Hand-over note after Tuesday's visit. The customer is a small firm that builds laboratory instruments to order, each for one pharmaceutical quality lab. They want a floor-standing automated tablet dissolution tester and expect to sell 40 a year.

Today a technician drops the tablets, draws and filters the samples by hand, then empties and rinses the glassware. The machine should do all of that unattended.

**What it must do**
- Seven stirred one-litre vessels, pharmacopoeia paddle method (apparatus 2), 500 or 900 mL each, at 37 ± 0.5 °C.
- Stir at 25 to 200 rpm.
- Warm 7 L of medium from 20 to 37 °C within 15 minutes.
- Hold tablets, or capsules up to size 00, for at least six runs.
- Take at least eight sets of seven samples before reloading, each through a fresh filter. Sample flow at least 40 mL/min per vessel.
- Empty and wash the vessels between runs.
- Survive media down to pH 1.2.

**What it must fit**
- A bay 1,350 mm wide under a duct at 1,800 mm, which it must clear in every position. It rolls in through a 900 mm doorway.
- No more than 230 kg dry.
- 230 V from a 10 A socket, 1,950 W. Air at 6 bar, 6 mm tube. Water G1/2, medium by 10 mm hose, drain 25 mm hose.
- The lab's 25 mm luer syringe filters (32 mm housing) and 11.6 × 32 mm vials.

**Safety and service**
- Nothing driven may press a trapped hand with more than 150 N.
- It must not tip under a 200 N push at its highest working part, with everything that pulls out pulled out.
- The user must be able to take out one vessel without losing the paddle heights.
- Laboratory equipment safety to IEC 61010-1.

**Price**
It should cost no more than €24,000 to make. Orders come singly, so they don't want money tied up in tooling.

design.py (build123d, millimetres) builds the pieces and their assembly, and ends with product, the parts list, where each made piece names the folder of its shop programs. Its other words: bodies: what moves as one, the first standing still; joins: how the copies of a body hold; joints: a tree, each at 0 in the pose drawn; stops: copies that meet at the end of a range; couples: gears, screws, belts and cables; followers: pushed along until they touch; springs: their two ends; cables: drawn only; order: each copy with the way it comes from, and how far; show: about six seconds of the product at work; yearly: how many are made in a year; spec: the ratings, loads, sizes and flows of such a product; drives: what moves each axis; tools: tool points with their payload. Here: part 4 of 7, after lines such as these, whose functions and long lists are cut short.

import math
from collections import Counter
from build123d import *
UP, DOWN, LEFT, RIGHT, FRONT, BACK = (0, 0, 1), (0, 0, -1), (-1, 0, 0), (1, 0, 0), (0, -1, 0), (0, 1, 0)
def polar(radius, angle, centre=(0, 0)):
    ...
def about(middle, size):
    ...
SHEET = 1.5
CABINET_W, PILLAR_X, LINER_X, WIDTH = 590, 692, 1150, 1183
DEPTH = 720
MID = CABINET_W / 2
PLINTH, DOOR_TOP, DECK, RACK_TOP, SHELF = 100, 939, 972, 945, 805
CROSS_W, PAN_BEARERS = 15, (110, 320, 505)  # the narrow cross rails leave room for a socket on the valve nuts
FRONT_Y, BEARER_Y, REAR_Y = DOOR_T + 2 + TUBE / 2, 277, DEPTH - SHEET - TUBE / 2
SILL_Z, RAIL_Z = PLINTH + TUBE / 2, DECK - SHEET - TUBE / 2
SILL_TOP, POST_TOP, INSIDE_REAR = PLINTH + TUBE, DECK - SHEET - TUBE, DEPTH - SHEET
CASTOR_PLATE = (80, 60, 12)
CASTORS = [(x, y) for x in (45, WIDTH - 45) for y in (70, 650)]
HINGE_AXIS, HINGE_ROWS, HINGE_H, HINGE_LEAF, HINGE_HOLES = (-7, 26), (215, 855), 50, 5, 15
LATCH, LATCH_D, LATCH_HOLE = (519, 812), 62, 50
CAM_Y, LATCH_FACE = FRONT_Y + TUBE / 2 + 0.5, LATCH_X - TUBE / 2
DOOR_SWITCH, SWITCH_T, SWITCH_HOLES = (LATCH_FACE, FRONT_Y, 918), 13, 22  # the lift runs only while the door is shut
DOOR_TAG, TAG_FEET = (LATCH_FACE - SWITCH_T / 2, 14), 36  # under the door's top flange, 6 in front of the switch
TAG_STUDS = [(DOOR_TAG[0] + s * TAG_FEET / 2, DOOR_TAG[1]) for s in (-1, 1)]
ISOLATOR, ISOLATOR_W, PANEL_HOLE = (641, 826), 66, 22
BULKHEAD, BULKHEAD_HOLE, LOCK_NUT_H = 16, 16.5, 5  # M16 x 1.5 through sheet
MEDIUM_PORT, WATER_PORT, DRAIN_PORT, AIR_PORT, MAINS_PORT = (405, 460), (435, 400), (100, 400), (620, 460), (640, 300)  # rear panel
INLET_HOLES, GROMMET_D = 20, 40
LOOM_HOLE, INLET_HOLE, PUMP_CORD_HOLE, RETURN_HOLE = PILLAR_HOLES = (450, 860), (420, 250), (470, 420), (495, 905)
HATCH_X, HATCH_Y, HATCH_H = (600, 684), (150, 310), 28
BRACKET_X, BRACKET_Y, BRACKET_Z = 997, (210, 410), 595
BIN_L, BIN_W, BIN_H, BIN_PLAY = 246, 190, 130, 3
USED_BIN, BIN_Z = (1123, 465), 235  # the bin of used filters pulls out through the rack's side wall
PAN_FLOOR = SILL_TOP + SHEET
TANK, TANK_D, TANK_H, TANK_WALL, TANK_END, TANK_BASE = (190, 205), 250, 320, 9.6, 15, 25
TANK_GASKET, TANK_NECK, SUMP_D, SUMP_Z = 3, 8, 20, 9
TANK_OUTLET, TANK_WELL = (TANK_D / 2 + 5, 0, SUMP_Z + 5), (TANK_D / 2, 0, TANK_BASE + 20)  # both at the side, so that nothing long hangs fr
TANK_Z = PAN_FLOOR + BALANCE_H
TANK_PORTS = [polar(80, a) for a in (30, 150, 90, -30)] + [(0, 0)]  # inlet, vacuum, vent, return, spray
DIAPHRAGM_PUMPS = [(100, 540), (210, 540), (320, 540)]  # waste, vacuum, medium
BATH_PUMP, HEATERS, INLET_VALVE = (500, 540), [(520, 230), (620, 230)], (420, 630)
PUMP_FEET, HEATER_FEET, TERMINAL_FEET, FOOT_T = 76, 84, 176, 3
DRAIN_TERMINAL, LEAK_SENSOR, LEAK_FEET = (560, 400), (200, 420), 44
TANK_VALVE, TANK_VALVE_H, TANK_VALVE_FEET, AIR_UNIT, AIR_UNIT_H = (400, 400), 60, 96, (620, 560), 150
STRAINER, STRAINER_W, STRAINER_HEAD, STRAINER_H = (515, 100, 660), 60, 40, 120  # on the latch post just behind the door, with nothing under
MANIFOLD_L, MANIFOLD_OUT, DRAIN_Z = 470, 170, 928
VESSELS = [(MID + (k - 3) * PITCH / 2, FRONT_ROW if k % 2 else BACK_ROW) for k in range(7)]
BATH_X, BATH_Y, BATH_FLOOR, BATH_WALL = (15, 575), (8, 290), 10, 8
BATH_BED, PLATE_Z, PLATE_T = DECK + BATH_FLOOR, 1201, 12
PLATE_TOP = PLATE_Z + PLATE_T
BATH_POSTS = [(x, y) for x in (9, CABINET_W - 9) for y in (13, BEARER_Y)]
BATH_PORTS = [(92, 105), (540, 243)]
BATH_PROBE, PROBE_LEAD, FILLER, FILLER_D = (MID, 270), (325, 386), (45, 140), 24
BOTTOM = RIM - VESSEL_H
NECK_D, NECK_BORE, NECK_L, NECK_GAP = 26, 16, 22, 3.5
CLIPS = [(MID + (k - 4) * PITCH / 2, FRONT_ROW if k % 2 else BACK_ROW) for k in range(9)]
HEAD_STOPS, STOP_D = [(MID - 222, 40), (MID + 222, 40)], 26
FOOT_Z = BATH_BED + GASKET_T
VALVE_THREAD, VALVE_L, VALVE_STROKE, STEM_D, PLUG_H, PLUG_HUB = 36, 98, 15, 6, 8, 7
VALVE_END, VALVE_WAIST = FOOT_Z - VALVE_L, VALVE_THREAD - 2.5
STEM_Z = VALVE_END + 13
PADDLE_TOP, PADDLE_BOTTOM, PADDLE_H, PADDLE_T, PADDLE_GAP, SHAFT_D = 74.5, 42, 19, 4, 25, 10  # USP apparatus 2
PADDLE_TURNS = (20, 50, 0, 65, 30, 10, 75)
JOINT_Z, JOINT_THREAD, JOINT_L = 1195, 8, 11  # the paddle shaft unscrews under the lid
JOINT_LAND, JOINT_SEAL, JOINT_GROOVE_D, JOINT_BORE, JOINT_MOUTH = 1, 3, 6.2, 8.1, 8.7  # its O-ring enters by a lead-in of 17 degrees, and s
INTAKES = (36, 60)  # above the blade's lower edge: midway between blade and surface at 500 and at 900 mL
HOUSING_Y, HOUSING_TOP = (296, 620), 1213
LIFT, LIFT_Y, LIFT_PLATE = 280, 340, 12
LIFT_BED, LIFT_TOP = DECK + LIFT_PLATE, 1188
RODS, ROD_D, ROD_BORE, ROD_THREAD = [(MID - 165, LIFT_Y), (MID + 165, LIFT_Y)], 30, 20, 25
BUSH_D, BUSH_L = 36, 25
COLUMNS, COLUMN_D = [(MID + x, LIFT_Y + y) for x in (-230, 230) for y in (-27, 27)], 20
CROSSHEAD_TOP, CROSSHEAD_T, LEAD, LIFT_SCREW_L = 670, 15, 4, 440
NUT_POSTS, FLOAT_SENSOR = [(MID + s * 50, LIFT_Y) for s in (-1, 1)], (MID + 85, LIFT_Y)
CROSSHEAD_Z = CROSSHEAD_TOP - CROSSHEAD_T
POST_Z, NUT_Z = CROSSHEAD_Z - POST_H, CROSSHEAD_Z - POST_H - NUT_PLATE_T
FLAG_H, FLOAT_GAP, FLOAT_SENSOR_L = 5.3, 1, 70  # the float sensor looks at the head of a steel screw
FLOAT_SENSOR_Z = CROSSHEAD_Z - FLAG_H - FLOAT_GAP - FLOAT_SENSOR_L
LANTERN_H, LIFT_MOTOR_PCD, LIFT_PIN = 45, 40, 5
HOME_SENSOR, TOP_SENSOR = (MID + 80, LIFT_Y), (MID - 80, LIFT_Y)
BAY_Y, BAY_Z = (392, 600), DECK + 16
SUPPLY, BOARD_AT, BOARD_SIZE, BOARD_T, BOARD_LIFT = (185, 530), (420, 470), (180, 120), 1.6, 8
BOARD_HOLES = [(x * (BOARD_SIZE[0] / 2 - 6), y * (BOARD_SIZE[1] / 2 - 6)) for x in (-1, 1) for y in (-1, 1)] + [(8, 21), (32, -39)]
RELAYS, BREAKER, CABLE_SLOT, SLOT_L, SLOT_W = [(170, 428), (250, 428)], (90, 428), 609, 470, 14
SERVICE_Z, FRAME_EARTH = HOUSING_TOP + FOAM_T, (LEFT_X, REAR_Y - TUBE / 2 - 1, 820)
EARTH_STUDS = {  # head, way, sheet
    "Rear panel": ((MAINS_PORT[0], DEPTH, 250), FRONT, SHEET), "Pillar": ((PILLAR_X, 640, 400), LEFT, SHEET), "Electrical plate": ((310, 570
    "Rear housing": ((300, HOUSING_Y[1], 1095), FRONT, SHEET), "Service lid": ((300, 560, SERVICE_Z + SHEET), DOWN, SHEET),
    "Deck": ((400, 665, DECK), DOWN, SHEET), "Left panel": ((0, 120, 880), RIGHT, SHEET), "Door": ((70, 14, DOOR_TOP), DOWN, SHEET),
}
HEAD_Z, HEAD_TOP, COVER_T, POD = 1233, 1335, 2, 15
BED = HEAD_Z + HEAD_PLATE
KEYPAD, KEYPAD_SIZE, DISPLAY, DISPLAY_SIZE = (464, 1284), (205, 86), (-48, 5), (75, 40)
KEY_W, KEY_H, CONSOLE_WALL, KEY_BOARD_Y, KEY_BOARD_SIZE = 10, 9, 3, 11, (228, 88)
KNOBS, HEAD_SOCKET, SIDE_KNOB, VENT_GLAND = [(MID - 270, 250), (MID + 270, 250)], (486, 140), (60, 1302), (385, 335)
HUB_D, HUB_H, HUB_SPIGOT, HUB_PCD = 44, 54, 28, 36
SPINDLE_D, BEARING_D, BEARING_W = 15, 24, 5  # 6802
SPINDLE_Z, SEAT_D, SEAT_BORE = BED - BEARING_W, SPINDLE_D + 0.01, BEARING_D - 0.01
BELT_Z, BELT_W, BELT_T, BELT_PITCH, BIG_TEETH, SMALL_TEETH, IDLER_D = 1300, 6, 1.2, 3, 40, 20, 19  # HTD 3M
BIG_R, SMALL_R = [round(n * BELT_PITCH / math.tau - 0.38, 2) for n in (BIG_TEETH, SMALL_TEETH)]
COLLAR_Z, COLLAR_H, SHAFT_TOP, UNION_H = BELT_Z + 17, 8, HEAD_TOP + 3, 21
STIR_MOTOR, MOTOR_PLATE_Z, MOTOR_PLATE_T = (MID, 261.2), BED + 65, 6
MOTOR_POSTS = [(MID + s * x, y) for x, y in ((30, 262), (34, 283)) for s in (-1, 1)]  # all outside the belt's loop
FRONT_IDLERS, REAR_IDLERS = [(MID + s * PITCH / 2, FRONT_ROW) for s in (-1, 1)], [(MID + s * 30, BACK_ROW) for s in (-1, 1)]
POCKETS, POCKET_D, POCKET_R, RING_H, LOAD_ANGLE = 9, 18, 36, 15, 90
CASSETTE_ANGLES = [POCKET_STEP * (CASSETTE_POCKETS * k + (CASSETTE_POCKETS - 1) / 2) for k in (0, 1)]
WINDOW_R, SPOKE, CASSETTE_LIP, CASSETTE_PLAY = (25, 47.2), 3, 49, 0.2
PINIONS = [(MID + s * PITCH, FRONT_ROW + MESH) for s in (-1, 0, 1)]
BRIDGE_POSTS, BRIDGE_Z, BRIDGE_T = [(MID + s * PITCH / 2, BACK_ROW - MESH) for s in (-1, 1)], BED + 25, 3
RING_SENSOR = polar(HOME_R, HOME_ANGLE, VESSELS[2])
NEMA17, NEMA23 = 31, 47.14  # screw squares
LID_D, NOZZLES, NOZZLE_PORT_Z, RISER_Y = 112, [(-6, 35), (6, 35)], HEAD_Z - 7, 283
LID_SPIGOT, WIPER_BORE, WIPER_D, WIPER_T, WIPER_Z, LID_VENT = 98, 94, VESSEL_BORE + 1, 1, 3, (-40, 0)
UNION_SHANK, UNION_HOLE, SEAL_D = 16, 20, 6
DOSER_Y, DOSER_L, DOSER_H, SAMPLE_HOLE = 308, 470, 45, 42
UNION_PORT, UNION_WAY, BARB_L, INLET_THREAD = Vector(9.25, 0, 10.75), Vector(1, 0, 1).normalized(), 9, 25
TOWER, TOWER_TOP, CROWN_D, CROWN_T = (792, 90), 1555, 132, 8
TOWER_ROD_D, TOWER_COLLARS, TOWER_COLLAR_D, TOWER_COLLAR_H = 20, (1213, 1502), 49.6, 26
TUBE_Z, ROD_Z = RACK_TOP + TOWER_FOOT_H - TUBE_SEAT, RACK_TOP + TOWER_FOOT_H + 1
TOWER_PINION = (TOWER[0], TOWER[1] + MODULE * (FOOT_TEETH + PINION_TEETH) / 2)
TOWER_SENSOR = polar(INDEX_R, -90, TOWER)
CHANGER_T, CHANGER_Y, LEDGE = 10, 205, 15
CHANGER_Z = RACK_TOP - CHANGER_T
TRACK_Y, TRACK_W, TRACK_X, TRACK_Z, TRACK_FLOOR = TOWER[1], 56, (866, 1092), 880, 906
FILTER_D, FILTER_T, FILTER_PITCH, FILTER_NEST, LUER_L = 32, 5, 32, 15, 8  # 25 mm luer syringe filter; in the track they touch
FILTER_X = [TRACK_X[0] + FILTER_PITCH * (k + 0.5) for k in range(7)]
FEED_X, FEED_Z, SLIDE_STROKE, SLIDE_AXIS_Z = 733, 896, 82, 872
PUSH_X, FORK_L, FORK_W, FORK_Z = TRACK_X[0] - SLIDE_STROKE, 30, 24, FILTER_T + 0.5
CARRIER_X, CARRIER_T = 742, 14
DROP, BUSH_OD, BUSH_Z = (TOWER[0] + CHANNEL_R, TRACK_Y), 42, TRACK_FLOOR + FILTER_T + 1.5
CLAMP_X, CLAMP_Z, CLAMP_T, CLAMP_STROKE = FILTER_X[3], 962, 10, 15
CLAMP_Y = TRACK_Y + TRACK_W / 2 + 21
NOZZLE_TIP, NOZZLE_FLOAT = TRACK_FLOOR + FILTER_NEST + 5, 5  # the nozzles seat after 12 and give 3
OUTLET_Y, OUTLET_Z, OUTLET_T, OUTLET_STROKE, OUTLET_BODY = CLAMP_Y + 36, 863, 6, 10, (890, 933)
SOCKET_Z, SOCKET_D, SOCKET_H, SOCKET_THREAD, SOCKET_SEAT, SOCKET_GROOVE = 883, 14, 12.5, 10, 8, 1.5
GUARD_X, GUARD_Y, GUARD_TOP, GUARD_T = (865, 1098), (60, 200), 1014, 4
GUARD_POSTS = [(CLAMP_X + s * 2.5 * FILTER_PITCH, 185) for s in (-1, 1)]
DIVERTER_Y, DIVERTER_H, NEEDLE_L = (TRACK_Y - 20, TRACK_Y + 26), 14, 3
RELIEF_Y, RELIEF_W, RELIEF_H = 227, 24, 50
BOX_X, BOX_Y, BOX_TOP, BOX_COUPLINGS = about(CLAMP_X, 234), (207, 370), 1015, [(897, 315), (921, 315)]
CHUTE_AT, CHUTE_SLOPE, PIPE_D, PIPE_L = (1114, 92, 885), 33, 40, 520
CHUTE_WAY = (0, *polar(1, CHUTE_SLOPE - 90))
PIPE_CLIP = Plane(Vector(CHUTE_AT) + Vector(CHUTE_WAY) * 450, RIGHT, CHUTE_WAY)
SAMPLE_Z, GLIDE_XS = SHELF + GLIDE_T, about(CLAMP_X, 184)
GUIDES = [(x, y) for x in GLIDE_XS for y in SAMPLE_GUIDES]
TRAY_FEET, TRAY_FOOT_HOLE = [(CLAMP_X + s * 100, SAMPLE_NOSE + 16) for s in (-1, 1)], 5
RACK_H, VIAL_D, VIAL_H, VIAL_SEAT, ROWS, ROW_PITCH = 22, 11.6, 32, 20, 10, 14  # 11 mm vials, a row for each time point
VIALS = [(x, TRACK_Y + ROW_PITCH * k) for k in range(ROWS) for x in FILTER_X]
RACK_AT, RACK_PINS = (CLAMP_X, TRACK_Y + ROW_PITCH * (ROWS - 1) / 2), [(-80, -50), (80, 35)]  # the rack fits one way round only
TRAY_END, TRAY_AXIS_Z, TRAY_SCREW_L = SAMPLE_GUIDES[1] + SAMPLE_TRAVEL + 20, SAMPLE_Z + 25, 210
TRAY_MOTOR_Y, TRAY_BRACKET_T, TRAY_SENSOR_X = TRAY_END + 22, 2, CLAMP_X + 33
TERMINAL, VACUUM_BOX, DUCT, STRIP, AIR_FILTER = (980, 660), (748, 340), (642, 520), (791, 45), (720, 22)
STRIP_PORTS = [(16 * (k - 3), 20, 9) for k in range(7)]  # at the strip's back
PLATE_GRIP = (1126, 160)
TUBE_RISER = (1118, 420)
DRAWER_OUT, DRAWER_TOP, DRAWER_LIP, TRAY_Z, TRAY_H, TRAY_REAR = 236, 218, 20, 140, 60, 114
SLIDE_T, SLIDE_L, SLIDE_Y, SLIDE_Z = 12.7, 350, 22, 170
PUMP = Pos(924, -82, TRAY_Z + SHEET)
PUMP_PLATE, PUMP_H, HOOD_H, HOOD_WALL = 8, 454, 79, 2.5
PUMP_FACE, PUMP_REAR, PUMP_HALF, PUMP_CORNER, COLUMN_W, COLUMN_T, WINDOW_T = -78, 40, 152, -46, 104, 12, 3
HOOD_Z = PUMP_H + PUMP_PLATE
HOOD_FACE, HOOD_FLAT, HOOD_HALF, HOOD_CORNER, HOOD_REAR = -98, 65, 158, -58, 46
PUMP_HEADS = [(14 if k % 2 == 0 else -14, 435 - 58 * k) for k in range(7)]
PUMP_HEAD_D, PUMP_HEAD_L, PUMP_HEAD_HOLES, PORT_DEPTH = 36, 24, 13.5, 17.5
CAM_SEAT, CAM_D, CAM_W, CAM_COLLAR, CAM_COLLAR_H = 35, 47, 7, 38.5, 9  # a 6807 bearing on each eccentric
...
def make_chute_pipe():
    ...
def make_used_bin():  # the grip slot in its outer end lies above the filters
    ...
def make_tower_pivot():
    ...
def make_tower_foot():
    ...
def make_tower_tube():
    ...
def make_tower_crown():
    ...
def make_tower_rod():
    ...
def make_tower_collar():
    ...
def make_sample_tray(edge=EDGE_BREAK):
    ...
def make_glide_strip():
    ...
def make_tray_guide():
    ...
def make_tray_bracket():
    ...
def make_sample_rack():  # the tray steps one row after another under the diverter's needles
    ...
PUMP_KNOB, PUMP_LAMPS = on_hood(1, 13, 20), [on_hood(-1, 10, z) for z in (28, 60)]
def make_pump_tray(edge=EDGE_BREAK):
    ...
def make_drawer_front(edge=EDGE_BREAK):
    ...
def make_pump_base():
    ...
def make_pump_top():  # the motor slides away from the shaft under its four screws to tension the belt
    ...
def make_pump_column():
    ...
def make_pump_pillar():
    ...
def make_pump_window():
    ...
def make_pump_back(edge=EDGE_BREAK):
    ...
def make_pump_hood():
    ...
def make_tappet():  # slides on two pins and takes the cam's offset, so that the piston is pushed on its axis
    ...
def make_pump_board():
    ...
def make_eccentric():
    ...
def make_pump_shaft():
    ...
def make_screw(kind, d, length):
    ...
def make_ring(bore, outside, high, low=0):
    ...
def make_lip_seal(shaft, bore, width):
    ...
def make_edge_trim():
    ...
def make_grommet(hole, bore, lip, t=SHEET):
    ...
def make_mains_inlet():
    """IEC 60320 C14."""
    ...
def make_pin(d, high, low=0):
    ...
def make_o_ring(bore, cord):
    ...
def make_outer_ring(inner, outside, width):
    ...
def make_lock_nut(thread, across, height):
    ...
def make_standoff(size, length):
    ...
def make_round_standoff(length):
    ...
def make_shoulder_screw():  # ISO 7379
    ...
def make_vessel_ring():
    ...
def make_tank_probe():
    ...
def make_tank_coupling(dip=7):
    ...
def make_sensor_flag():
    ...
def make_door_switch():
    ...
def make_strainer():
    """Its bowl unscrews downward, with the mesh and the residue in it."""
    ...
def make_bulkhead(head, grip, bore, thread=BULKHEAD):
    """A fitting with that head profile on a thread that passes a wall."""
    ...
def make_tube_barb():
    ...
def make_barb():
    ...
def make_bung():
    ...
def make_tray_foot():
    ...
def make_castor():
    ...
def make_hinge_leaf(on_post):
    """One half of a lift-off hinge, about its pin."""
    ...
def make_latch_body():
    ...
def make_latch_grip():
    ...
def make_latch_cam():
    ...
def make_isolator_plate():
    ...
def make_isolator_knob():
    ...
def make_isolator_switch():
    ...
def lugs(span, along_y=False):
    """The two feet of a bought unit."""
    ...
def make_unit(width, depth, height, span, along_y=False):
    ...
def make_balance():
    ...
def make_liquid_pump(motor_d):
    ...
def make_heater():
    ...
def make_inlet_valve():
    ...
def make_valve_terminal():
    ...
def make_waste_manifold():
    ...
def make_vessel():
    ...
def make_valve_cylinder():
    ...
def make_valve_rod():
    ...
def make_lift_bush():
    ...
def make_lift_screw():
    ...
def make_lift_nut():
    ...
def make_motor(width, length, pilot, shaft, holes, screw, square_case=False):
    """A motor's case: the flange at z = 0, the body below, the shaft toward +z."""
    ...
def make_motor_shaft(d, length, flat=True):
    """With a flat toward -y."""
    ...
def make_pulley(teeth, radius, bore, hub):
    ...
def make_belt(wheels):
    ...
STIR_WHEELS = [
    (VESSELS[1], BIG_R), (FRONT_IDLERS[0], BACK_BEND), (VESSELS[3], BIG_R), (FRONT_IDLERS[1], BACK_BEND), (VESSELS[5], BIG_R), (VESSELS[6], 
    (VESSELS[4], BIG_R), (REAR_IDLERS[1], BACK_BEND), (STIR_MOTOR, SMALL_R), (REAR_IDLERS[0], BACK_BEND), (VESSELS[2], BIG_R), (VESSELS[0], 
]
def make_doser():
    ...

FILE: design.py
def make_nozzle(profile):
    with BuildPart() as part:
        turned([(2.5, 6), (6, 6), (6, 0), *profile, (2.5, profile[-1][1])])
    return part.part


def make_port_plug():
    with BuildPart() as part:
        turned([(0, -6), (UNF[0], -6), (UNF[0], 0), (11, 0), (11, 7), (9, 9), (0, 9)])
    return part.part


def make_cover_knob():
    with BuildPart() as part:
        turned([(0, -12), (6, -12), (6, 0), (32, 0), (32, 5), (9, 7), (8, 23), (15, 25), (15, 33), (0, 33)])
    return part.part


def make_plate_grip():
    with BuildPart() as part:
        turned([(0, -9), (6, -9), (6, 0), (8, 0), (11, 34), (9, 36), (0, 36)])
    return part.part


def make_display(size, frame, proud, deep):
    with BuildPart() as part:
        prism(oblong(about(0, size[0]), about(0, size[1]), 2), "z", (0, proud))
        block(about(0, size[0] + frame), about(0, size[1] + frame), (-deep, 0))
    return part.part


def make_filters(count):
    """25 mm syringe filters, nested; the lowest luer's tip is at z = 0."""
    side = []
    for z in [LUER_L + k * FILTER_NEST for k in range(count)]:
        side += [(4, z), (FILTER_D - 6, z), (FILTER_D, z + 0.5), (FILTER_D, z + FILTER_T), (7, z + FILTER_T), (7, z + FILTER_NEST - 1), (4, z + FILTER_NEST - 1)]
    top = side.pop()[1]
    with BuildPart() as part:
        turned([(2, 0), (4, 0), *side, (4.36, top), (3.88, top - LUER_L), (2, top - LUER_L)])
    return part.part


def make_vial():
    with BuildPart() as part:
        turned([(0, 0), (VIAL_D, 0), (VIAL_D, 22), (9, 25), (9, VIAL_H), (7, VIAL_H), (7, 24.5), (9.6, 21.5), (9.6, 1), (0, 1)])
    return part.part


def make_slide_nut():
    with BuildPart() as part:
        turned([(8.1, -11), (10.2, -11), (10.2, 0), (23, 0), (23, 3.5), (8.1, 3.5)])
        drill(3.4, 3.5, [(s * 8.5, 0, 0) for s in (-1, 1)])
    return part.part


CYLINDER_H, CYLINDER_RODS = 53, [(-34, 0), (0, 0), (34, 0)]


def make_clamp_cylinder():
    with BuildPart() as part:
        block(about(0, 93), about(0, 42), (0, CYLINDER_H))
        drill(12.1, CYLINDER_H - 11, level(CYLINDER_H, CYLINDER_RODS), DOWN)
        drill(5.5, 42, [(x - CLAMP_X, -21, z - TRACK_Z) for x, y, z in cylinder_screws.points], BACK)
    return part.part


def make_clamp_rods():
    with BuildPart() as part:
        prism(oblong(about(0, 90), about(1, 32), 4), "z", (-10, 0))
        boss(12, CLAMP_Z - TRACK_Z - 14 - CLAMP_STROKE, level(0, CYLINDER_RODS), DOWN)
        drill(5, 10, [(x - CLAMP_X, 0, 0) for x, y, z in bar_screws.points], DOWN)
    return part.part


OUTLET_RODS = [(-24, 0), (0, 0), (24, 0)]


def make_outlet_cylinder():
    with BuildPart() as part:
        block(about(0, 64), about(0, 30), OUTLET_BODY)
        drill(8.1, 37, level(OUTLET_BODY[0], OUTLET_RODS))
        drill(5.5, 30, [(x - CLAMP_X, -15, z) for x, y, z in cylinder_screws.points], BACK)
    return part.part


def make_outlet_rods():
    with BuildPart() as part:
        prism(oblong(about(0, 62), about(0, 26), 3), "z", (0, 8))
        boss(8, 46, level(0, OUTLET_RODS))
        drill(4, 8, [(x - CLAMP_X, 0, 0) for x, y, z in outlet_screws.points])
    return part.part


def make_nozzle_sleeve():
    with BuildPart() as part:
        turned([(6.1, -CLAMP_T), (10, -CLAMP_T), (10, 0), (14, 0), (14, 6), (6.1, 6)])
    return part.part


def make_luer_nozzle():  # 6 % taper, ISO 80369-7
    with BuildPart() as part:
        tip, stop = NOZZLE_TIP - CLAMP_Z - CLAMP_T, -CLAMP_T - NOZZLE_FLOAT
        turned([(2, tip), (3.2, tip), (4.03, tip + 0.5), (4.48, tip + 8), (7.5, tip + 8), (7.5, stop), (6, stop), (6, 6), (10, 6), (10, 11), (2, 11)])
    return part.part


def make_relief_manifold():
    with BuildPart() as part:
        block(about(0, 216), about(0, RELIEF_W), (-RELIEF_H, 0))
        drill(4, 10, [(x - CLAMP_X, 0, 0) for x, y, z in relief_screws.points], DOWN)
    return part.part


def make_diverter():
    with BuildPart() as part:
        stub, inlets = SOCKET_Z - OUTLET_Z, [(x - CLAMP_X, 0) for x in FILTER_X]
        block(about(0, 216), [y - TRACK_Y for y in DIVERTER_Y], (-DIVERTER_H, 0))
        boss(SOCKET_THREAD, stub + 4.5, level(0, inlets))
        boss(8.8, SOCKET_SEAT, level(stub, inlets))
        drill(7.6, SOCKET_GROOVE, level(stub + SOCKET_SEAT, inlets), DOWN)
        drill(4.3, 6, level(stub + SOCKET_SEAT, inlets), DOWN)
        boss(1.6, NEEDLE_L, level(-DIVERTER_H, inlets), DOWN)
        drill(4, 12, [(x - CLAMP_X, y - TRACK_Y, 0) for x, y, z in diverter_screws.points], DOWN)
    return part.part


def make_pipe_clip():
    with BuildPart() as part:
        wall = LINER_X - CHUTE_AT[0]
        boss(PIPE_D + 6, 16, [(0, 0, -8)])
        block((0, wall), about(0, 12), about(0, 16))
        block((wall - 3, wall), about(0, 76), about(0, 16))
        drill(PIPE_D, 16, [(0, 0, -8)])
        drill(4.5, 3, [(wall, s * 30, 0) for s in (-1, 1)], LEFT)
    return part.part


def make_union_strip():  # an analyser's flow cells are put into the sample loops here
    with BuildPart() as part:
        block(about(0, 112), about(0, 18), (0, 5))
        boss(13, 15, [(x, 0, 0) for x, y, z in STRIP_PORTS])
        block(about(0, 112), (5, STRIP_PORTS[0][1]), (0, 14))
        lugs(124)
        for d, depth in ((UNF[0], 8), (tap_drill(*UNF), PORT_FLOOR)):
            drill(d, depth, STRIP_PORTS, FRONT)
    return part.part


def make_bin():
    """A stacking rim, three ribs round its foot, a field for a label, and a grip slot in each end."""
    with BuildPart() as part:
        prism(oblong(about(0, BIN_L - 6), about(0, BIN_W - 6), 7), "z", (0, BIN_H))
        for z in (about(10, 3), about(34, 3), about(58, 3), (BIN_H - 10, BIN_H)):
            prism(oblong(about(0, BIN_L), about(0, BIN_W), 10), "z", z)
        block(about(-26, 80), (-BIN_W / 2, 3 - BIN_W / 2), (4, 65))
        prism(oblong(about(0, BIN_L - 10), about(0, BIN_W - 10), 5), "z", (2, BIN_H), Mode.SUBTRACT)
        slot(90, 22, (-BIN_L / 2, 0, BIN_H - 28), RIGHT, BIN_L, BACK)
    return part.part


def make_slide_rail():
    with BuildPart() as part:
        prism([(0, -22), (11, -22), (11, -10), (6, -10), (6, -13), (SHEET, -13), (SHEET, 13), (6, 13), (6, 10), (11, 10), (11, 22), (0, 22)], "y", (0, SLIDE_L))
        drill(4.5, SHEET, [(0, y, 0) for y in SLIDE_HOLES], RIGHT)
    return part.part


def make_slide_runner():
    with BuildPart() as part:
        prism([(4.2, -12.9), (5.9, -12.9), (5.9, -9.9), (SLIDE_T, -9.9), (SLIDE_T, 9.9), (5.9, 9.9), (5.9, 12.9), (4.2, 12.9)], "y", (0, SLIDE_L))
        drill(4, SLIDE_T, [(0, y, 0) for y in RUNNER_HOLES], RIGHT)
    return part.part


def make_check_valve(outward):
    """An inlet cartridge passes from its tube to its nose; one that passes outward, from nose to tube, is marked by a groove."""
    with BuildPart() as part:
        turned([(1.5, -PORT_FLOOR), (5.3, -PORT_FLOOR), (5.3, -7), (UNF[0], -7), (UNF[0], 1), (11, 1), (11, 7), (8, 8), (8, 13), (1.5, 13)])
        if outward:
            turned(oblong((10, 11), (3.5, 4.5)), mode=Mode.SUBTRACT)
    return part.part


def make_handle():
    with BuildPart() as part:
        half = HANDLE[1][0]
        with BuildSketch(Plane.XZ):
            with BuildLine():
                ThreePointArc((6 - half, 4), (0, 27), (half - 6, 4))
                Polyline((half - 6, 4), (half + 8, 4), (half + 8, 0), (half - 14, 0))
                ThreePointArc((half - 14, 0), (0, 19), (14 - half, 0))
                Polyline((14 - half, 0), (-half - 8, 0), (-half - 8, 4), (6 - half, 4))
            make_face()
        extrude(amount=9, both=True)
        drill(5.5, 4, [(x, 0, 0) for x, y in HANDLE])
    return part.part


def make_pump_knob():
    with BuildPart() as part:
        turned([(0, -12), (7, -12), (7, 0), (16, 0), (14, 12), (0, 12)])
    return part.part


def make_lamp():
    with BuildPart() as part:
        turned([(0, 0), (5.8, 0), (5.8, 1), (5, 1), (5, 8.6, 2.49), (0, 8.6)])
        block(about(0, 3), about(0, 0.5), (-4, 0))
    return part.part


# ================================================================ assembly
def at(points, z, turn=Location()):
    return [Pos(x, y, z) * turn for x, y in points]


def facing(point, way, x_dir=None):
    return Plane(point, x_dir=x_dir, z_dir=way).location


def each(places, piece):
    return [place * piece for place in places]


def screws(name):
    sets = [s for s in Screws.sets if s.name == name]
    return each([place for s in sets for place in s.places], make_screw(sets[0].kind, sets[0].size, sets[0].length))


def nut_places(name):
    return [place for s in Screws.sets if s.nut_name == name for place in s.nut_places]


OVER = Rot(180, 0, 0)
CAP_COLOURS = {"Black": "black", "Red": "#c0281e", "Brown": "#7a4030", "Yellow": "#e6cf3a", "Green": "#2e9a4a", "Blue": "#1c3f8f", "Violet": "#9a4a8a"}
IDLERS = FRONT_IDLERS + REAR_IDLERS
LIFT_MOTOR_HOLES = [polar(LIFT_MOTOR_PCD / 2, a) for a in (45, 135, 225, 315)]
STIR_MOTOR_HOLES = [(-16.5, 0), (16.5, 0)]

if __name__ == "__main__":
    here = Location()
    on_door, on_pillar = facing((LATCH[0], 0, LATCH[1]), FRONT, RIGHT), facing((ISOLATOR[0], 0, ISOLATOR[1]), FRONT, RIGHT)
    rear = [facing((x, DEPTH, z), BACK, LEFT) for x, z in (MAINS_PORT, AIR_PORT, WATER_PORT, DRAIN_PORT, MEDIUM_PORT)]
    keypad = facing((KEYPAD[0], 0, KEYPAD[1]), FRONT, RIGHT)
    lift_axis, lift_motor = Pos(MID, LIFT_Y, LIFT_BED), Pos(MID, LIFT_Y, LIFT_BED + LANTERN_H) * OVER
    stir_motor = Pos(*STIR_MOTOR, MOTOR_PLATE_Z + MOTOR_PLATE_T) * OVER
    ring_motor, tower_motor = Pos(*PINIONS[1], BRIDGE_Z + BRIDGE_T) * Rot(0, 180, 0), Pos(*TOWER_PINION, CHANGER_Z)
    slide_motor = facing((FEED_X - 3, TRACK_Y, SLIDE_AXIS_Z), RIGHT, BACK)
    stirrers = [Pos(x, y, BOTTOM + PADDLE_GAP) * Rot(0, 0, a) for (x, y), a in zip(VESSELS, PADDLE_TURNS)]
    tray_motor, tray_sensor = facing((CLAMP_X, TRAY_MOTOR_Y, TRAY_AXIS_Z), FRONT, RIGHT), facing((TRAY_SENSOR_X, TRAY_END + 2, TRAY_AXIS_Z), BACK)
    tank_ports, filters = at(around([TANK], TANK_PORTS), TANK_Z + TANK_H), [(x, TRACK_Y) for x in FILTER_X]
    plugs, tank = at(VESSELS, HEAD_TOP + UNION_H), Pos(*TANK, TANK_Z)
    pump_heads = [PUMP * facing((x, PUMP_FACE, z), FRONT, RIGHT) for x, z in PUMP_HEADS]
    inlets, outlets = [[place * facing((s * PUMP_HEAD_D / 2, 0, PORT_DEPTH), (s, 0, 0)) for place in pump_heads] for s in (-1, 1)]
    cams = [PUMP * Pos(x, 0, z) * Rot(0, 0, math.copysign(90, -x)) for x, z in CAMS]
    shoes = [PUMP * facing((x, SHOE_Y, z), FRONT, RIGHT) for x, z in PUMP_HEADS]
    pump_motor, pump_gland = PUMP * Pos(*PUMP_MOTOR, PUMP_H), PUMP * facing((PUMP_MOTOR[0], PUMP_REAR + SHEET, 300), BACK)
    slides = [Pos(PILLAR_X, SLIDE_Y, SLIDE_Z), Pos(LINER_X, SLIDE_Y, SLIDE_Z) * Rot(0, 180, 0)]
    side_knob, vent_gland, socket = facing((CABINET_W, *SIDE_KNOB), RIGHT), Pos(*VENT_GLAND, HEAD_TOP), Pos(*HEAD_SOCKET, HEAD_TOP)
    walls = [
        *[(place, COVER_T) for place in (socket, vent_gland, side_knob)],
        *[(place, BATH_FLOOR + SHEET) for place in at(BATH_PORTS, BATH_BED)],
        *[(place, SHEET) for place in (rear[1], *at(BOX_COUPLINGS, BOX_TOP), Pos(*AIR_FILTER, SHELF), pump_gland, rear[4])],
    ]
    bearing_places = [*at(VESSELS, SPINDLE_Z), *at(VESSELS, BED + HUB_H - BEARING_W), PUMP * Pos(0, 0, PUMP_PLATE - BEARING_W), PUMP * Pos(0, 0, PUMP_H)]
    stepper = make_motor(42, 38, 22, 5, square(NEMA17), 3, True)
    screw_stepper = make_motor(42, 34, 22, 8, square(NEMA17), 3, True)
    port_plug = make_port_plug()

    assembly = Compound(children=[
        here * make_front_rail(),  # Front rail-1
        here * make_rear_rail(),  # Rear rail-1
        here * make_left_sill(),  # Left sill-1
        here * make_pillar_sill(),  # Pillar sill-1
        here * make_right_sill(),  # Right sill-1
        here * make_hinge_post(),  # Hinge post-1
        here * make_latch_post(),  # Latch post-1
        here * make_corner_post(),  # Corner post-1
        here * make_rear_post(),  # Rear post-1
        here * make_rack_front_post(),  # Rack front post-1
        here * make_rack_rear_post(),  # Rack rear post-1
        here * make_left_top_rail(),  # Left top rail-1
        here * make_right_top_rail(),  # Right top rail-1
        *each([Pos(0, y, RAIL_Z) for y in (FRONT_Y - CROSS_W / 2, REAR_Y + CROSS_W / 2)], make_cross_rail()),  # Cross rail
        *each([Pos(0, y, SILL_Z) for y in PAN_BEARERS], make_pan_bearer()),  # Pan bearer
        here * make_bearer(),  # Bearer-1
        *each(at(CASTORS, PLINTH - CASTOR_PLATE[2]), make_castor_plate()),  # Castor plate
        *each(at(CASTORS, 0), make_castor()),  # Castor
        here * make_door(),  # Door-1
        here * make_deck(),  # Deck-1
        here * make_left_panel(),  # Left panel-1
        here * make_rear_panel(),  # Rear panel-1
        here * make_pillar(),  # Pillar-1
        here * make_rack_wall(),  # Rack wall-1
        here * make_rack_liner(),  # Rack liner-1
        here * make_shelf(),  # Shelf-1
        here * make_rack_floor(),  # Rack floor-1
        here * make_drip_pan(),  # Drip pan-1
        *each(at(PAN_STUDS, SILL_TOP), make_pin(4, 10)),  # Pan stud
        *each(at(PAN_STUDS, PAN_FLOOR + FOOT_T), make_lock_nut(4, 7, 3.2)),  # Pan nut
        here * make_hatch(),  # Hatch-1
        Pos(sum(HATCH_X) / 2, sum(HATCH_Y) / 2, RACK_TOP + HATCH_H) * make_hatch_lid(),  # Hatch lid-1
        here * make_bin_bracket(),  # Bin bracket-1
        here * make_bin_shelf(),  # Bin shelf-1

        Pos(BRACKET_X - 124, sum(BRACKET_Y) / 2 - 2, BRACKET_Z) * make_bin(),  # Bin-1
        Pos(*USED_BIN, BIN_Z) * make_used_bin(),  # Used bin-1
        *each([Pos(*HINGE_AXIS, z) for z in HINGE_ROWS], make_hinge_leaf(True)),  # Post leaf
        *each([Pos(*HINGE_AXIS, z) for z in HINGE_ROWS], make_hinge_leaf(False)),  # Door leaf
        on_door * make_latch_body(),  # Latch body-1
        on_door * make_latch_grip(),  # Latch grip-1
        on_door * Pos(0, 0, -SHEET - 8) * make_lock_nut(LATCH_HOLE, 58, 8),  # Latch nut-1
        on_door * Pos(0, 0, -CAM_Y - 3) * make_latch_cam(),  # Latch cam-1
        facing(DOOR_SWITCH, LEFT, UP) * make_door_switch(),  # Door switch-1
        Pos(*DOOR_TAG, DOOR_TOP - SHEET) * OVER * make_unit(24, 18, 30, TAG_FEET),  # Door tag-1
        *each(at(TAG_STUDS, DOOR_TOP, OVER), make_pin(4, 10)),  # Tag stud
        *each(at(TAG_STUDS, DOOR_TOP - SHEET - FOOT_T, OVER), make_lock_nut(4, 7, 3.2)),  # Tag nut
        on_pillar * make_isolator_plate(),  # Isolator plate-1
        on_pillar * make_isolator_knob(),  # Isolator knob-1
        on_pillar * Pos(0, 0, -SHEET) * make_isolator_switch(),  # Isolator switch-1
        rear[0] * make_mains_inlet(),  # Mains inlet-1
        *each([*[facing((PILLAR_X, y, z), RIGHT) for y, z in PILLAR_HOLES], Pos(*TUBE_RISER, SHELF)], make_grommet(GROMMET_D, GROMMET_D - 5, 3)),  # Large grommet
        Pos(*PROBE_LEAD, HOUSING_TOP) * make_grommet(10, 4, 1.5),  # Small grommet-1
        *each(at(RODS, HOUSING_TOP), make_grommet(ROD_D + 6, ROD_D, 3)),  # Rod wiper
        Pos(*HOME_SENSOR, HOUSING_TOP) * make_grommet(18, 12, 1.5),  # Sensor grommet-1
        *each([rear[1], pump_gland], make_bulkhead([(22, 0), (22, 5), (19, 6), (19, 16), (14, 18)], SHEET, 10)),  # Gland
        rear[2] * make_bulkhead([(30, 0), (30, 6), (21, 6), (21, 20)], SHEET, 13, 20.96),  # Water inlet-1
        rear[2] * Pos(0, 0, -SHEET - 6) * make_lock_nut(20.96, 27, 6),  # Inlet nut-1
        rear[4] * make_bulkhead([(24, 0), (24, 4), (13, 5), (13, 12)], SHEET, 10),  # Medium inlet-1
        rear[3] * make_bulkhead([(36, 0), (36, 6), (25, 6), (25, 36)], SHEET, 19, 26.44),  # Drain outlet-1
        rear[3] * Pos(0, 0, -SHEET - 6) * make_lock_nut(26.44, 32, 6),  # Drain nut-1
        *each([place * Pos(0, 0, -grip - LOCK_NUT_H) for place, grip in walls], make_lock_nut(BULKHEAD, 20, LOCK_NUT_H)),  # Lock nut

        Pos(*TANK, PAN_FLOOR) * make_balance(),  # Balance-1
        tank * make_tank_floor(),  # Tank floor-1
        Pos(*TANK, TANK_Z + TANK_BASE) * make_tank_shell(),  # Tank shell-1
        Pos(*TANK, TANK_Z + TANK_H - TANK_END) * make_tank_lid(),  # Tank lid-1
        Pos(*TANK, TANK_Z + TANK_H - TANK_END - TANK_GASKET) * make_tank_gasket(),  # Tank gasket-1
        *each([facing((x, y + 16.5, DRAIN_Z), BACK) for x, y in VESSELS] + [tank * facing(TANK_OUTLET, RIGHT)], make_barb()),  # Hose barb
        *each(tank_ports[:4], make_tank_coupling()),  # Tank coupling
        tank_ports[4] * make_tank_coupling(45),  # Tank spray-1
        tank * facing(TANK_WELL, RIGHT) * make_tank_probe(),  # Tank probe-1
        Pos(*TANK_VALVE, PAN_FLOOR) * make_unit(80, 50, TANK_VALVE_H, TANK_VALVE_FEET),  # Tank valve-1
        Pos(STRAINER) * make_strainer(),  # Strainer-1
        Pos(*AIR_UNIT, PAN_FLOOR) * make_unit(60, 50, AIR_UNIT_H, PUMP_FEET),  # Air unit-1
        Pos(*LEAK_SENSOR, PAN_FLOOR) * make_unit(30, 24, 12, LEAK_FEET),  # Leak sensor-1
        *each(at(DIAPHRAGM_PUMPS, PAN_FLOOR), make_liquid_pump(48)),  # Diaphragm pump
        Pos(*BATH_PUMP, PAN_FLOOR) * make_liquid_pump(58),  # Bath pump-1
        *each(at(HEATERS, PAN_FLOOR), make_heater()),  # Heater
        Pos(*INLET_VALVE, PAN_FLOOR) * make_inlet_valve(),  # Inlet valve-1
        *each([Pos(*DRAIN_TERMINAL, PAN_FLOOR), Pos(*TERMINAL, SHELF)], make_valve_terminal()),  # Air valve terminal
        Pos(MID, BEARER_Y, DRAIN_Z) * make_waste_manifold(),  # Waste manifold-1

        here * make_bath_floor(),  # Bath floor-1
        *each([Pos(MID, y, BATH_BED) for y in (BATH_Y[0], BATH_Y[1] - BATH_WALL)], make_bath_wall()),  # Bath wall
        *each([Pos(x, BATH_Y[0] + BATH_WALL, BATH_BED) for x in (BATH_X[0], BATH_X[1] - BATH_WALL)], make_bath_end()),  # Bath end
        *each(at(BATH_PORTS, BATH_BED), make_bulkhead([(24, 0), (24, 4), (13, 5), (13, 12)], BATH_FLOOR + SHEET, 10)),  # Bath port
        *each(at(BATH_POSTS, DECK), make_bath_post()),  # Bath post
        here * make_vessel_plate(),  # Vessel plate-1
        Pos(*FILLER, PLATE_TOP) * make_bung(),  # Filler bung-1
        here * make_valance(),  # Valance-1
        Pos(*BATH_PROBE, PLATE_TOP) * make_bulkhead([(15, 0), (15, 4)], 110, 0, 12),  # Bath probe-1
        *each(at(VESSELS, BOTTOM), make_vessel()),  # Vessel
        *each(at(VESSELS, PLATE_TOP), make_vessel_ring()),  # Vessel ring
        *each(at(CLIPS, PLATE_TOP), make_vessel_clip()),  # Vessel clip
        *each(at(HEAD_STOPS, PLATE_TOP), make_head_stop()),  # Head stop
        *each(at(VESSELS, FOOT_Z), make_valve_body()),  # Valve body
        *each(at(VESSELS, BATH_BED), make_valve_gasket()),  # Valve gasket
        *each(at(VESSELS, DECK - SHEET - 8, Rot(0, 0, 30)), make_lock_nut(VALVE_THREAD, 46, 8)),  # Valve nut
        *each(at(VESSELS, BOTTOM - NECK_L + 5.3), make_o_ring(NECK_D, 2)),  # Neck ring
        *each(at(VESSELS, VALVE_END + 29), make_lip_seal(STEM_D, 12, 4)),  # Stem seal
        *each(at(VESSELS, STEM_Z), make_valve_stem()),  # Valve stem
        *each(at(VESSELS, BOTTOM - PLUG_H), make_valve_plug()),  # Valve plug
        *each(at(VESSELS, BOTTOM - PLUG_H + 4.1), make_o_ring(13, 2)),  # Plug ring
        *each(at(VESSELS, VALVE_END), make_valve_cylinder()),  # Valve cylinder
        *each(at(VESSELS, VALVE_END), make_valve_rod()),  # Valve rod

        here * make_lift_base(),  # Lift base-1
        here * make_lift_top(),  # Lift top-1
        *each(at(COLUMNS, LIFT_BED), make_lift_column()),  # Lift column
        *each(at(RODS, LIFT_BED) + at(RODS, LIFT_TOP + LIFT_PLATE), make_lift_bush()),  # Lift bush
        *each(at(RODS, CROSSHEAD_TOP), make_lift_rod()),  # Lift rod
        *each(at(RODS, CROSSHEAD_Z - 7) + at(RODS, BED), make_ring(ROD_THREAD, 38, 7)),  # Rod nut
        *each(at(RODS, CROSSHEAD_TOP), make_ring(ROD_D - 1, 42, LIFT_BED - BUSH_L - LIFT - CROSSHEAD_TOP)),  # Lift buffer
        here * make_crosshead(),  # Crosshead-1
        lift_axis * make_lift_screw(),  # Lift screw-1
        Pos(MID, LIFT_Y, NUT_Z) * make_lift_nut(),  # Lift nut-1
        here * make_nut_plate(),  # Nut plate-1
        *each(at(NUT_POSTS, POST_Z), make_nut_post()),  # Nut post
        *each(at(NUT_POSTS, POST_Z), make_float_spring()),  # Float spring
        *each(at(NUT_POSTS, CROSSHEAD_Z), make_shoulder_screw()),  # Shoulder screw
        Pos(*FLOAT_SENSOR, FLOAT_SENSOR_Z) * make_pin(12, FLOAT_SENSOR_L),  # Float sensor-1
        Pos(*FLOAT_SENSOR, CROSSHEAD_Z) * OVER * make_sensor_flag(),  # Sensor flag-1
        lift_axis * Pos(0, 0, -8) * make_ring(12, 17.1, 8),  # Lift bearing inner-1
        lift_axis * Pos(0, 0, -8) * make_outer_ring(17.1, 28, 8),  # Lift bearing outer-1
        lift_axis * make_lift_coupling(),  # Lift coupling-1
        lift_axis * facing((-11, 0, 9), RIGHT) * make_pin(LIFT_PIN, 22),  # Coupling pin-1
        lift_axis * make_lantern(),  # Lantern-1
        lift_motor * make_motor(52, 170, 28, 12, LIFT_MOTOR_HOLES, 5),  # Lift motor-1
        lift_motor * make_motor_shaft(12, 24),  # Lift motor shaft-1
        *each([Pos(*HOME_SENSOR, HEAD_Z - 52), Pos(*TOP_SENSOR, CROSSHEAD_TOP + LIFT + 2)], make_pin(12, 50)),  # Lift sensor
        *each([Pos(*HOME_SENSOR, LIFT_TOP + LIFT_PLATE), Pos(*TOP_SENSOR, LIFT_BED), Pos(*FLOAT_SENSOR, POST_Z)], make_lock_nut(12, 17, 4)),  # Lift sensor nut
        here * make_electrical_plate(),  # Electrical plate-1
        Pos(*SUPPLY, BAY_Z) * make_unit(215, 115, 30, 231),  # Power supply-1
        *each(at(RELAYS, BAY_Z), make_unit(44, 45, 25, 58)),  # Heater relay
        Pos(*BREAKER, BAY_Z) * make_unit(44, 60, 70, 58),  # Breaker-1
        *each([facing(head, way) for head, way, t in EARTH_STUDS.values()], make_pin(4, 10)),  # Earth stud
        *each([facing(head, way) * Pos(0, 0, t) for head, way, t in EARTH_STUDS.values()] + [facing(FRAME_EARTH, BACK)], make_ring(4.3, 10, 1)),  # Earth lug
        *each([facing(head, way) * Pos(0, 0, t + 1) for head, way, t in EARTH_STUDS.values()], make_lock_nut(4, 7, 3.2)),  # Earth nut
        Pos(MID, CABLE_SLOT, DECK) * make_edge_trim(),  # Edge trim-1
        *each(at(around([BOARD_AT], BOARD_HOLES), BAY_Z - 2), make_ring(3, 4.2, BOARD_LIFT + 2)),  # Board standoff
        Pos(*BOARD_AT, BAY_Z + BOARD_LIFT) * make_controller_board(),  # Controller board-1
        here * make_rear_housing(),  # Rear housing-1
        here * make_service_lid(),  # Service lid-1
        here * make_service_gasket(),  # Service gasket-1
        *each([Pos(0, sum(HOUSING_Y) / 2), Pos(CABINET_W, sum(HOUSING_Y) / 2) * Rot(0, 0, 180)], make_housing_side()),  # Housing side

        here * make_head_plate(),  # Head plate-1
        here * make_head_cover(),  # Head cover-1
        here * make_fascia(),  # Fascia-1
        here * make_console(),  # Console-1
        keypad * make_keypad_film(),  # Keypad film-1
        keypad * Pos(0, 0, -CONSOLE_WALL) * make_key_mat(),  # Key mat-1
        keypad * Pos(0, 0, -KEY_BOARD_Y - BOARD_T) * make_keypad_board(),  # Keypad board-1
        keypad * Pos(*DISPLAY, -CONSOLE_WALL) * make_display(DISPLAY_SIZE, 8, CONSOLE_WALL, KEY_BOARD_Y - CONSOLE_WALL),  # Display-1
        Pos(*STIR_MOTOR, HEAD_TOP) * make_motor_cap(),  # Motor cap-1
        *each(at(KNOBS, BED), make_standoff(6, 90)),  # Cover standoff
        *each(at(KNOBS, HEAD_TOP), make_cover_knob()),  # Cover knob
        socket * make_bulkhead([(21, 0), (21, 22), (19, 24)], COVER_T, 0),  # Probe socket-1
        side_knob * make_bulkhead([(20, 0), (20, 4), (16, 4), (16, 35)], COVER_T, 0),  # Side plug-1
        vent_gland * make_bulkhead([(20, 0), (20, 3), (13, 5)], COVER_T, 10),  # Vent gland-1
        *each(at(VESSELS, BED), make_spindle_hub()),  # Spindle hub
        *each(bearing_places, make_ring(SPINDLE_D, 17.9, BEARING_W)),  # Bearing inner
        *each(bearing_places, make_outer_ring(17.9, BEARING_D, BEARING_W)),  # Bearing outer
        *each(at(VESSELS, SPINDLE_Z), make_spindle()),  # Spindle
        *each(at(VESSELS, BED), make_bearing_sleeve()),  # Bearing sleeve
        *each(at(VESSELS, BED + HUB_H), make_ring(SPINDLE_D + 0.2, 18, 1)),  # Wave washer
        *each(at(VESSELS, BELT_Z) + [PUMP * Pos(0, 0, PUMP_BELT_Z)], make_pulley(BIG_TEETH, BIG_R, SPINDLE_D, 28)),  # Large pulley
        *each([Pos(*STIR_MOTOR, BELT_Z + BELT_W) * OVER, PUMP * Pos(*PUMP_MOTOR, PUMP_BELT_Z)], make_pulley(SMALL_TEETH, SMALL_R, 8, 18)),  # Small pulley
        *each(at(VESSELS, COLLAR_Z), make_shaft_collar()),  # Shaft collar
        *each(at(VESSELS, JOINT_Z), make_stirrer_shaft()),  # Stirrer shaft
        *each(at(VESSELS, JOINT_Z - (JOINT_LAND + JOINT_SEAL) / 2), make_o_ring(6, 1.2)),  # Shaft ring
        *each(stirrers, make_paddle_shaft()),  # Paddle shaft
        *each([place * facing((0, 0.2 - SHAFT_D / 2, INTAKES[0]), FRONT) for place in stirrers], make_screw("Set", 3, 3)),  # Intake screw
        *each(stirrers, make_paddle()),  # Paddle
        Pos(0, 0, BELT_Z) * make_belt(STIR_WHEELS),  # Stirrer belt-1
        *each(at(FRONT_IDLERS, BED), make_round_standoff(55)),  # Idler standoff
        *each(at(FRONT_IDLERS, BELT_Z - 2) + at(REAR_IDLERS, BELT_Z + BELT_W), make_ring(6.2, 10, 2)),  # Idler spacer
        *each(at(IDLERS, BELT_Z), make_ring(6, 10.2, BELT_W)),  # Idler inner
        *each(at(IDLERS, BELT_Z), make_outer_ring(10.2, IDLER_D, BELT_W)),  # Idler outer
        *each(at(MOTOR_POSTS, BED), make_standoff(5, 65)),  # Motor standoff
        here * make_motor_plate(),  # Motor plate-1
        stir_motor * make_motor(45, 48, 22, 8, STIR_MOTOR_HOLES, 3),  # Stirrer motor-1
        stir_motor * make_motor_shaft(8, 25),  # Stirrer motor shaft-1
        *each(at(VESSELS, HEAD_Z), make_vessel_lid()),  # Vessel lid
        *each(at(VESSELS, HEAD_Z - LID_H + WIPER_Z), make_lid_ring()),  # Lid ring
        *each(lid_screws.places, make_ring(4.3, 12, 0, -1)),  # Lid washer
        *each(at(VESSELS, HEAD_Z - 5), make_lip_seal(SHAFT_D, 19, 5)),  # Lid seal
        *each(at(around(VESSELS, NOZZLES[:1]), HEAD_Z - LID_H), make_nozzle([(9, 0), (9, -4), (4.5, -5), (4.5, -28)])),  # Fill nozzle
        *each(at(around(VESSELS, NOZZLES[1:]), HEAD_Z - LID_H), make_nozzle([(9, 0), (9, -10), (6, -14)])),  # Spray nozzle
        Pos(MID, DOSER_Y, BED) * make_doser(),  # Dosing manifold-1
        *each(at(VESSELS, HEAD_TOP), make_sampling_union()),  # Sampling union
        *each(at(VESSELS, HEAD_TOP - 8), make_lip_seal(SEAL_D, 10, 4)),  # Union seal
        *each(at(VESSELS, HEAD_TOP), make_grommet(UNION_HOLE, UNION_SHANK - 0.4, 1.5, COVER_T)),  # Union grommet
        plugs[0] * port_plug,  # Black plug-1
        plugs[1] * port_plug,  # Red plug-1
        plugs[2] * port_plug,  # Brown plug-1
        plugs[3] * port_plug,  # Yellow plug-1
        plugs[4] * port_plug,  # Green plug-1
        plugs[5] * port_plug,  # Blue plug-1
        plugs[6] * port_plug,  # Violet plug-1
        *each(at(around(VESSELS, [polar(POCKET_R, LOAD_ANGLE)]), HEAD_TOP), make_tablet_inlet()),  # Tablet inlet
        *each(at(around(VESSELS, [polar(POCKET_R, LOAD_ANGLE)]), HEAD_TOP - COVER_T - 6), make_lock_nut(INLET_THREAD, 30, 6)),  # Tablet inlet nut
        *each(at(around(VESSELS, [(SAMPLE_HOLE, 0)]), HEAD_TOP), make_grommet(10, 6.5, 1.5, COVER_T)),  # Tube grommet
        *each([Pos(x, y, HEAD_TOP) * facing(UNION_PORT, UNION_WAY) for x, y in VESSELS] + [facing((x + u, y + LID_D / 2, NOZZLE_PORT_Z), BACK) for x, y in VESSELS for u, v in NOZZLES], make_tube_barb()),  # Tube barb
        *each(at(VESSELS, BED, Rot(0, 0, LOAD_ANGLE)), make_magazine()),  # Magazine
        *each([place * Rot(0, 0, LOAD_ANGLE + a) for a in CASSETTE_ANGLES for place in at(VESSELS, BED + CASSETTE_PLAY)], make_magazine_cassette()),  # Magazine cassette
        *each(at(PINIONS[0::2], BED, Rot(0, 0, 7.5)), make_idler_gear()),  # Idler gear
        *each(at(PINIONS[0::2], BED), make_gear_bush()),  # Gear bush
        *each([Pos(*PINIONS[1], BED + 2) * Rot(0, 0, 7.5), Pos(*TOWER_PINION, RACK_TOP + 2) * Rot(0, 0, 180)], make_pinion()),  # Pinion
        *each(at(BRIDGE_POSTS, BED), make_standoff(5, 25)),  # Bridge standoff
        here * make_stepper_bridge(),  # Stepper bridge-1
        ring_motor * stepper,  # Magazine motor-1
        ring_motor * make_motor_shaft(5, 24),  # Magazine motor shaft-1
        *each([Pos(*RING_SENSOR, BED + RING_H + 2), facing((FEED_X + 2, TRACK_Y, 912), LEFT), tray_sensor], make_pin(5, 25)),  # Home sensor
        *each([Pos(*RING_SENSOR, BRIDGE_Z + BRIDGE_T), facing((FEED_X - 3, TRACK_Y, 912), LEFT), facing((TRAY_SENSOR_X, TRAY_MOTOR_Y, TRAY_AXIS_Z), BACK)], make_lock_nut(5, 7, 2.5)),  # Home sensor nut

        *each([here, Pos(PILLAR_X + LINER_X, 0, 2 * CHANGER_Z - LEDGE) * Rot(0, 180, 0)], make_ledge()),  # Ledge
        here * make_changer_plate(),  # Changer plate-1
        Pos(*PLATE_GRIP, RACK_TOP) * make_plate_grip(),  # Plate grip-1
        here * make_feed_block(),  # Feed block-1
        Pos(*DROP, BUSH_Z) * make_drop_bush(),  # Drop bush-1
        here * make_filter_track(),  # Filter track-1
        here * make_stripper(),  # Stripper-1
        Pos(*TOWER_SENSOR, RACK_TOP - 31) * make_pin(8, 30),  # Tower sensor-1
        Pos(*TOWER_SENSOR, CHANGER_Z - 4) * make_lock_nut(8, 13, 4),  # Tower sensor nut-1
        *each(at(GUARD_POSTS, RACK_TOP), make_standoff(5, 65)),  # Guard standoff
        Pos(CLAMP_X, RELIEF_Y, BOX_TOP - SHEET) * make_relief_manifold(),  # Relief manifold-1
        Pos(CLAMP_X, OUTLET_Y) * make_outlet_cylinder(),  # Outlet cylinder-1
        Pos(CLAMP_X, OUTLET_Y, OUTLET_Z + OUTLET_T) * make_outlet_rods(),  # Outlet rods-1
        here * make_outlet_bar(),  # Outlet bar-1
        Pos(CLAMP_X, TRACK_Y, OUTLET_Z) * make_diverter(),  # Diverter-1
        *each(at(filters, SOCKET_Z), make_outlet_socket()),  # Outlet socket
        *each(at(filters, SOCKET_Z + SOCKET_SEAT - SOCKET_GROOVE / 2), make_o_ring(3.4, 1.8)),  # Socket ring
        PIPE_CLIP.location * make_pipe_clip(),  # Pipe clip-1
        Pos(PUSH_X, TRACK_Y, TRACK_FLOOR) * make_pusher(),  # Pusher-1
        Pos(CARRIER_X, TRACK_Y, SLIDE_AXIS_Z) * make_nut_carrier(),  # Nut carrier-1
        here * make_slide_plate(),  # Slide plate-1
        slide_motor * screw_stepper,  # Slide motor-1
        slide_motor * make_motor_shaft(8, 120, False),  # Slide screw-1
        facing((CARRIER_X + CARRIER_T, TRACK_Y, SLIDE_AXIS_Z), RIGHT, BACK) * make_slide_nut(),  # Slide nut-1
        Pos(CLAMP_X, CLAMP_Y, TRACK_Z) * make_clamp_cylinder(),  # Clamp cylinder-1
        Pos(CLAMP_X, CLAMP_Y, CLAMP_Z) * make_clamp_rods(),  # Clamp rods-1
        here * make_clamp_bar(),  # Clamp bar-1
        *each(at(filters, CLAMP_Z + CLAMP_T), make_nozzle_sleeve()),  # Nozzle sleeve

        *each(at(filters, CLAMP_Z + CLAMP_T), make_luer_nozzle()),  # Luer nozzle
        *each(at(filters, TRACK_FLOOR - LUER_L), make_filters(1)),  # Filter
        here * make_clamp_guard(),  # Clamp guard-1
        *each([Pos(GUARD_X[0]), Pos(GUARD_X[1] - GUARD_T)], make_guard_side()),  # Guard side
        here * make_guard_rear(),  # Guard rear-1
        here * make_valve_box(),  # Valve box-1
        *each([here, Pos(sum(BOX_X), sum(BOX_Y)) * Rot(0, 0, 180)], make_box_side()),  # Box side
        *each(at(BOX_COUPLINGS, BOX_TOP), make_bulkhead([(19, 0), (19, 9), (15, 10), (15, 14)], SHEET, 6)),  # Air coupling
        Pos(*AIR_FILTER, SHELF) * make_bulkhead([(20, 0), (20, 3), (9, 4), (9, 16), (15, 20), (15, 40), (12, 42), (15, 44), (15, 66)], SHEET, 0),  # Line filter-1
        Pos(*STRIP, SHELF) * make_union_strip(),  # Union strip-1
        *each([Pos(*STRIP, SHELF) * facing(point, BACK) for point in STRIP_PORTS], make_check_valve(True)),  # Return check valve
        Pos(*VACUUM_BOX, SHELF) * make_unit(92, 120, 180, 136, True),  # Vacuum controller-1
        Pos(*DUCT, RACK_TOP) * make_unit(80, 80, 38, 96, True),  # Junction box-1
        here * make_filter_chute(),  # Filter chute-1
        facing(Vector(CHUTE_AT) + Vector(CHUTE_WAY) * 25, CHUTE_WAY) * make_chute_pipe(),  # Chute pipe-1
        Pos(*TOWER, RACK_TOP) * make_tower_pivot(),  # Tower pivot-1
        Pos(*TOWER, RACK_TOP) * make_tower_foot(),  # Tower foot-1
        *each(at(around([TOWER], CHANNEL_PLACES), TUBE_Z), make_tower_tube()),  # Tower tube
        Pos(*TOWER, TOWER_TOP - CROWN_T) * make_tower_crown(),  # Tower crown-1
        Pos(*TOWER, ROD_Z) * make_tower_rod(),  # Tower rod-1
        *each([Pos(*TOWER, z) for z in TOWER_COLLARS], make_tower_collar()),  # Tower collar
        Pos(*TOWER, RACK_TOP) * Pos(*CHANNEL_PLACES[3]) * make_filters(22),  # Tall filter stack-1
        Pos(*TOWER, RACK_TOP) * Pos(*CHANNEL_PLACES[4]) * make_filters(16),  # Short filter stack-1
        tower_motor * stepper,  # Tower motor-1
        tower_motor * Rot(0, 0, 172.5) * make_motor_shaft(5, 33),  # Tower motor shaft-1
        here * make_sample_tray(),  # Sample tray-1
        *each([Pos(x, 0, SHELF) for x in GLIDE_XS], make_glide_strip()),  # Glide strip
        *each(at(GUIDES, SAMPLE_Z), make_tray_guide()),  # Tray guide
        here * make_tray_bracket(),  # Tray bracket-1
        tray_motor * screw_stepper,  # Tray motor-1
        tray_motor * make_motor_shaft(8, TRAY_SCREW_L, False),  # Tray screw-1
        facing((CLAMP_X, TRAY_END, TRAY_AXIS_Z), BACK, RIGHT) * make_slide_nut(),  # Tray nut-1
        *each(at(around([RACK_AT], RACK_PINS), SAMPLE_Z), make_pin(4, 10)),  # Rack pin
        *each(at(TRAY_FEET, SAMPLE_Z), make_tray_foot()),  # Tray foot
        Pos(*RACK_AT, SAMPLE_Z + SHEET) * make_sample_rack(),  # Sample rack-1
        *each(at(VIALS, SAMPLE_Z + SHEET + RACK_H - VIAL_SEAT), make_vial()),  # Vial

        *each(slides, make_slide_rail()),  # Slide rail
        *each([Pos(0, -DRAWER_OUT) * place for place in slides], make_slide_runner()),  # Slide runner
        here * make_pump_tray(),  # Pump tray-1
        here * make_drawer_front(),  # Drawer front-1
        PUMP * make_pump_base(),  # Pump base-1
        PUMP * make_pump_top(),  # Pump top-1
        PUMP * make_pump_column(),  # Pump column-1
        *each([PUMP * place for place in at(PUMP_PILLARS, PUMP_PLATE)], make_pump_pillar()),  # Pump pillar
        *each([PUMP * Pos(0, 0, HOOD_Z / 2) * Rot(0, a, 0) for a in (0, 180)], make_pump_window()),  # Pump window
        PUMP * make_pump_back(),  # Pump back-1
        PUMP * make_pump_hood(),  # Pump hood-1
        *each([PUMP * place for place in at(HANDLE, HOOD_Z)], make_standoff(5, 75)),  # Handle standoff
        PUMP * Pos(0, HANDLE[0][1], HOOD_Z + HOOD_H) * make_handle(),  # Handle-1
        PUMP * facing((0, HOOD_FACE + HOOD_WALL, PUMP_DISPLAY_Z), FRONT, RIGHT) * make_display((82, 27), 6, HOOD_WALL, 14),  # Pump display-1
        PUMP * PUMP_KNOB.location * make_pump_knob(),  # Pump knob-1
        PUMP * PUMP_KNOB.location * Pos(0, 0, -HOOD_WALL - 2) * make_lock_nut(7, 10, 2),  # Knob nut-1
        *each([PUMP * lamp.location * Pos(0, 0, -4.2) for lamp in PUMP_LAMPS], make_lamp()),  # Pump lamp
        PUMP * make_pump_shaft(),  # Pump shaft-1
        PUMP * Pos(0, 0, PUMP_H + BEARING_W) * make_ring(20, 23.8, PUMP_WASHER_H),  # Pump wave washer-1
        *each([PUMP * place for place in at(around([PUMP_BOARD], PUMP_BOARD_HOLES), HOOD_Z)], make_standoff(3, 20)),  # Pump board standoff
        PUMP * Pos(*PUMP_BOARD, PUMP_BOARD_Z) * make_pump_board(),  # Pump board-1
        *each([PUMP * facing((u, PUMP_FACE + COLUMN_T - PIN_SEAT, z), BACK) for x, z in PUMP_HEADS for u in TAPPET_PINS], make_pin(PIN_D, PIN_L)),  # Tappet pin
        *each([PUMP * facing((0, TAPPET_Y, z), FRONT, RIGHT) for x, z in PUMP_HEADS], make_tappet()),  # Tappet
        *each(cams, make_eccentric()),  # Eccentric
        *each([place * Pos(0, 0, -CAM_W / 2) for place in cams], make_ring(CAM_SEAT, 39, CAM_W)),  # Cam bearing inner
        *each([place * Pos(0, 0, -CAM_W / 2) for place in cams], make_outer_ring(39, CAM_D, CAM_W)),  # Cam bearing outer
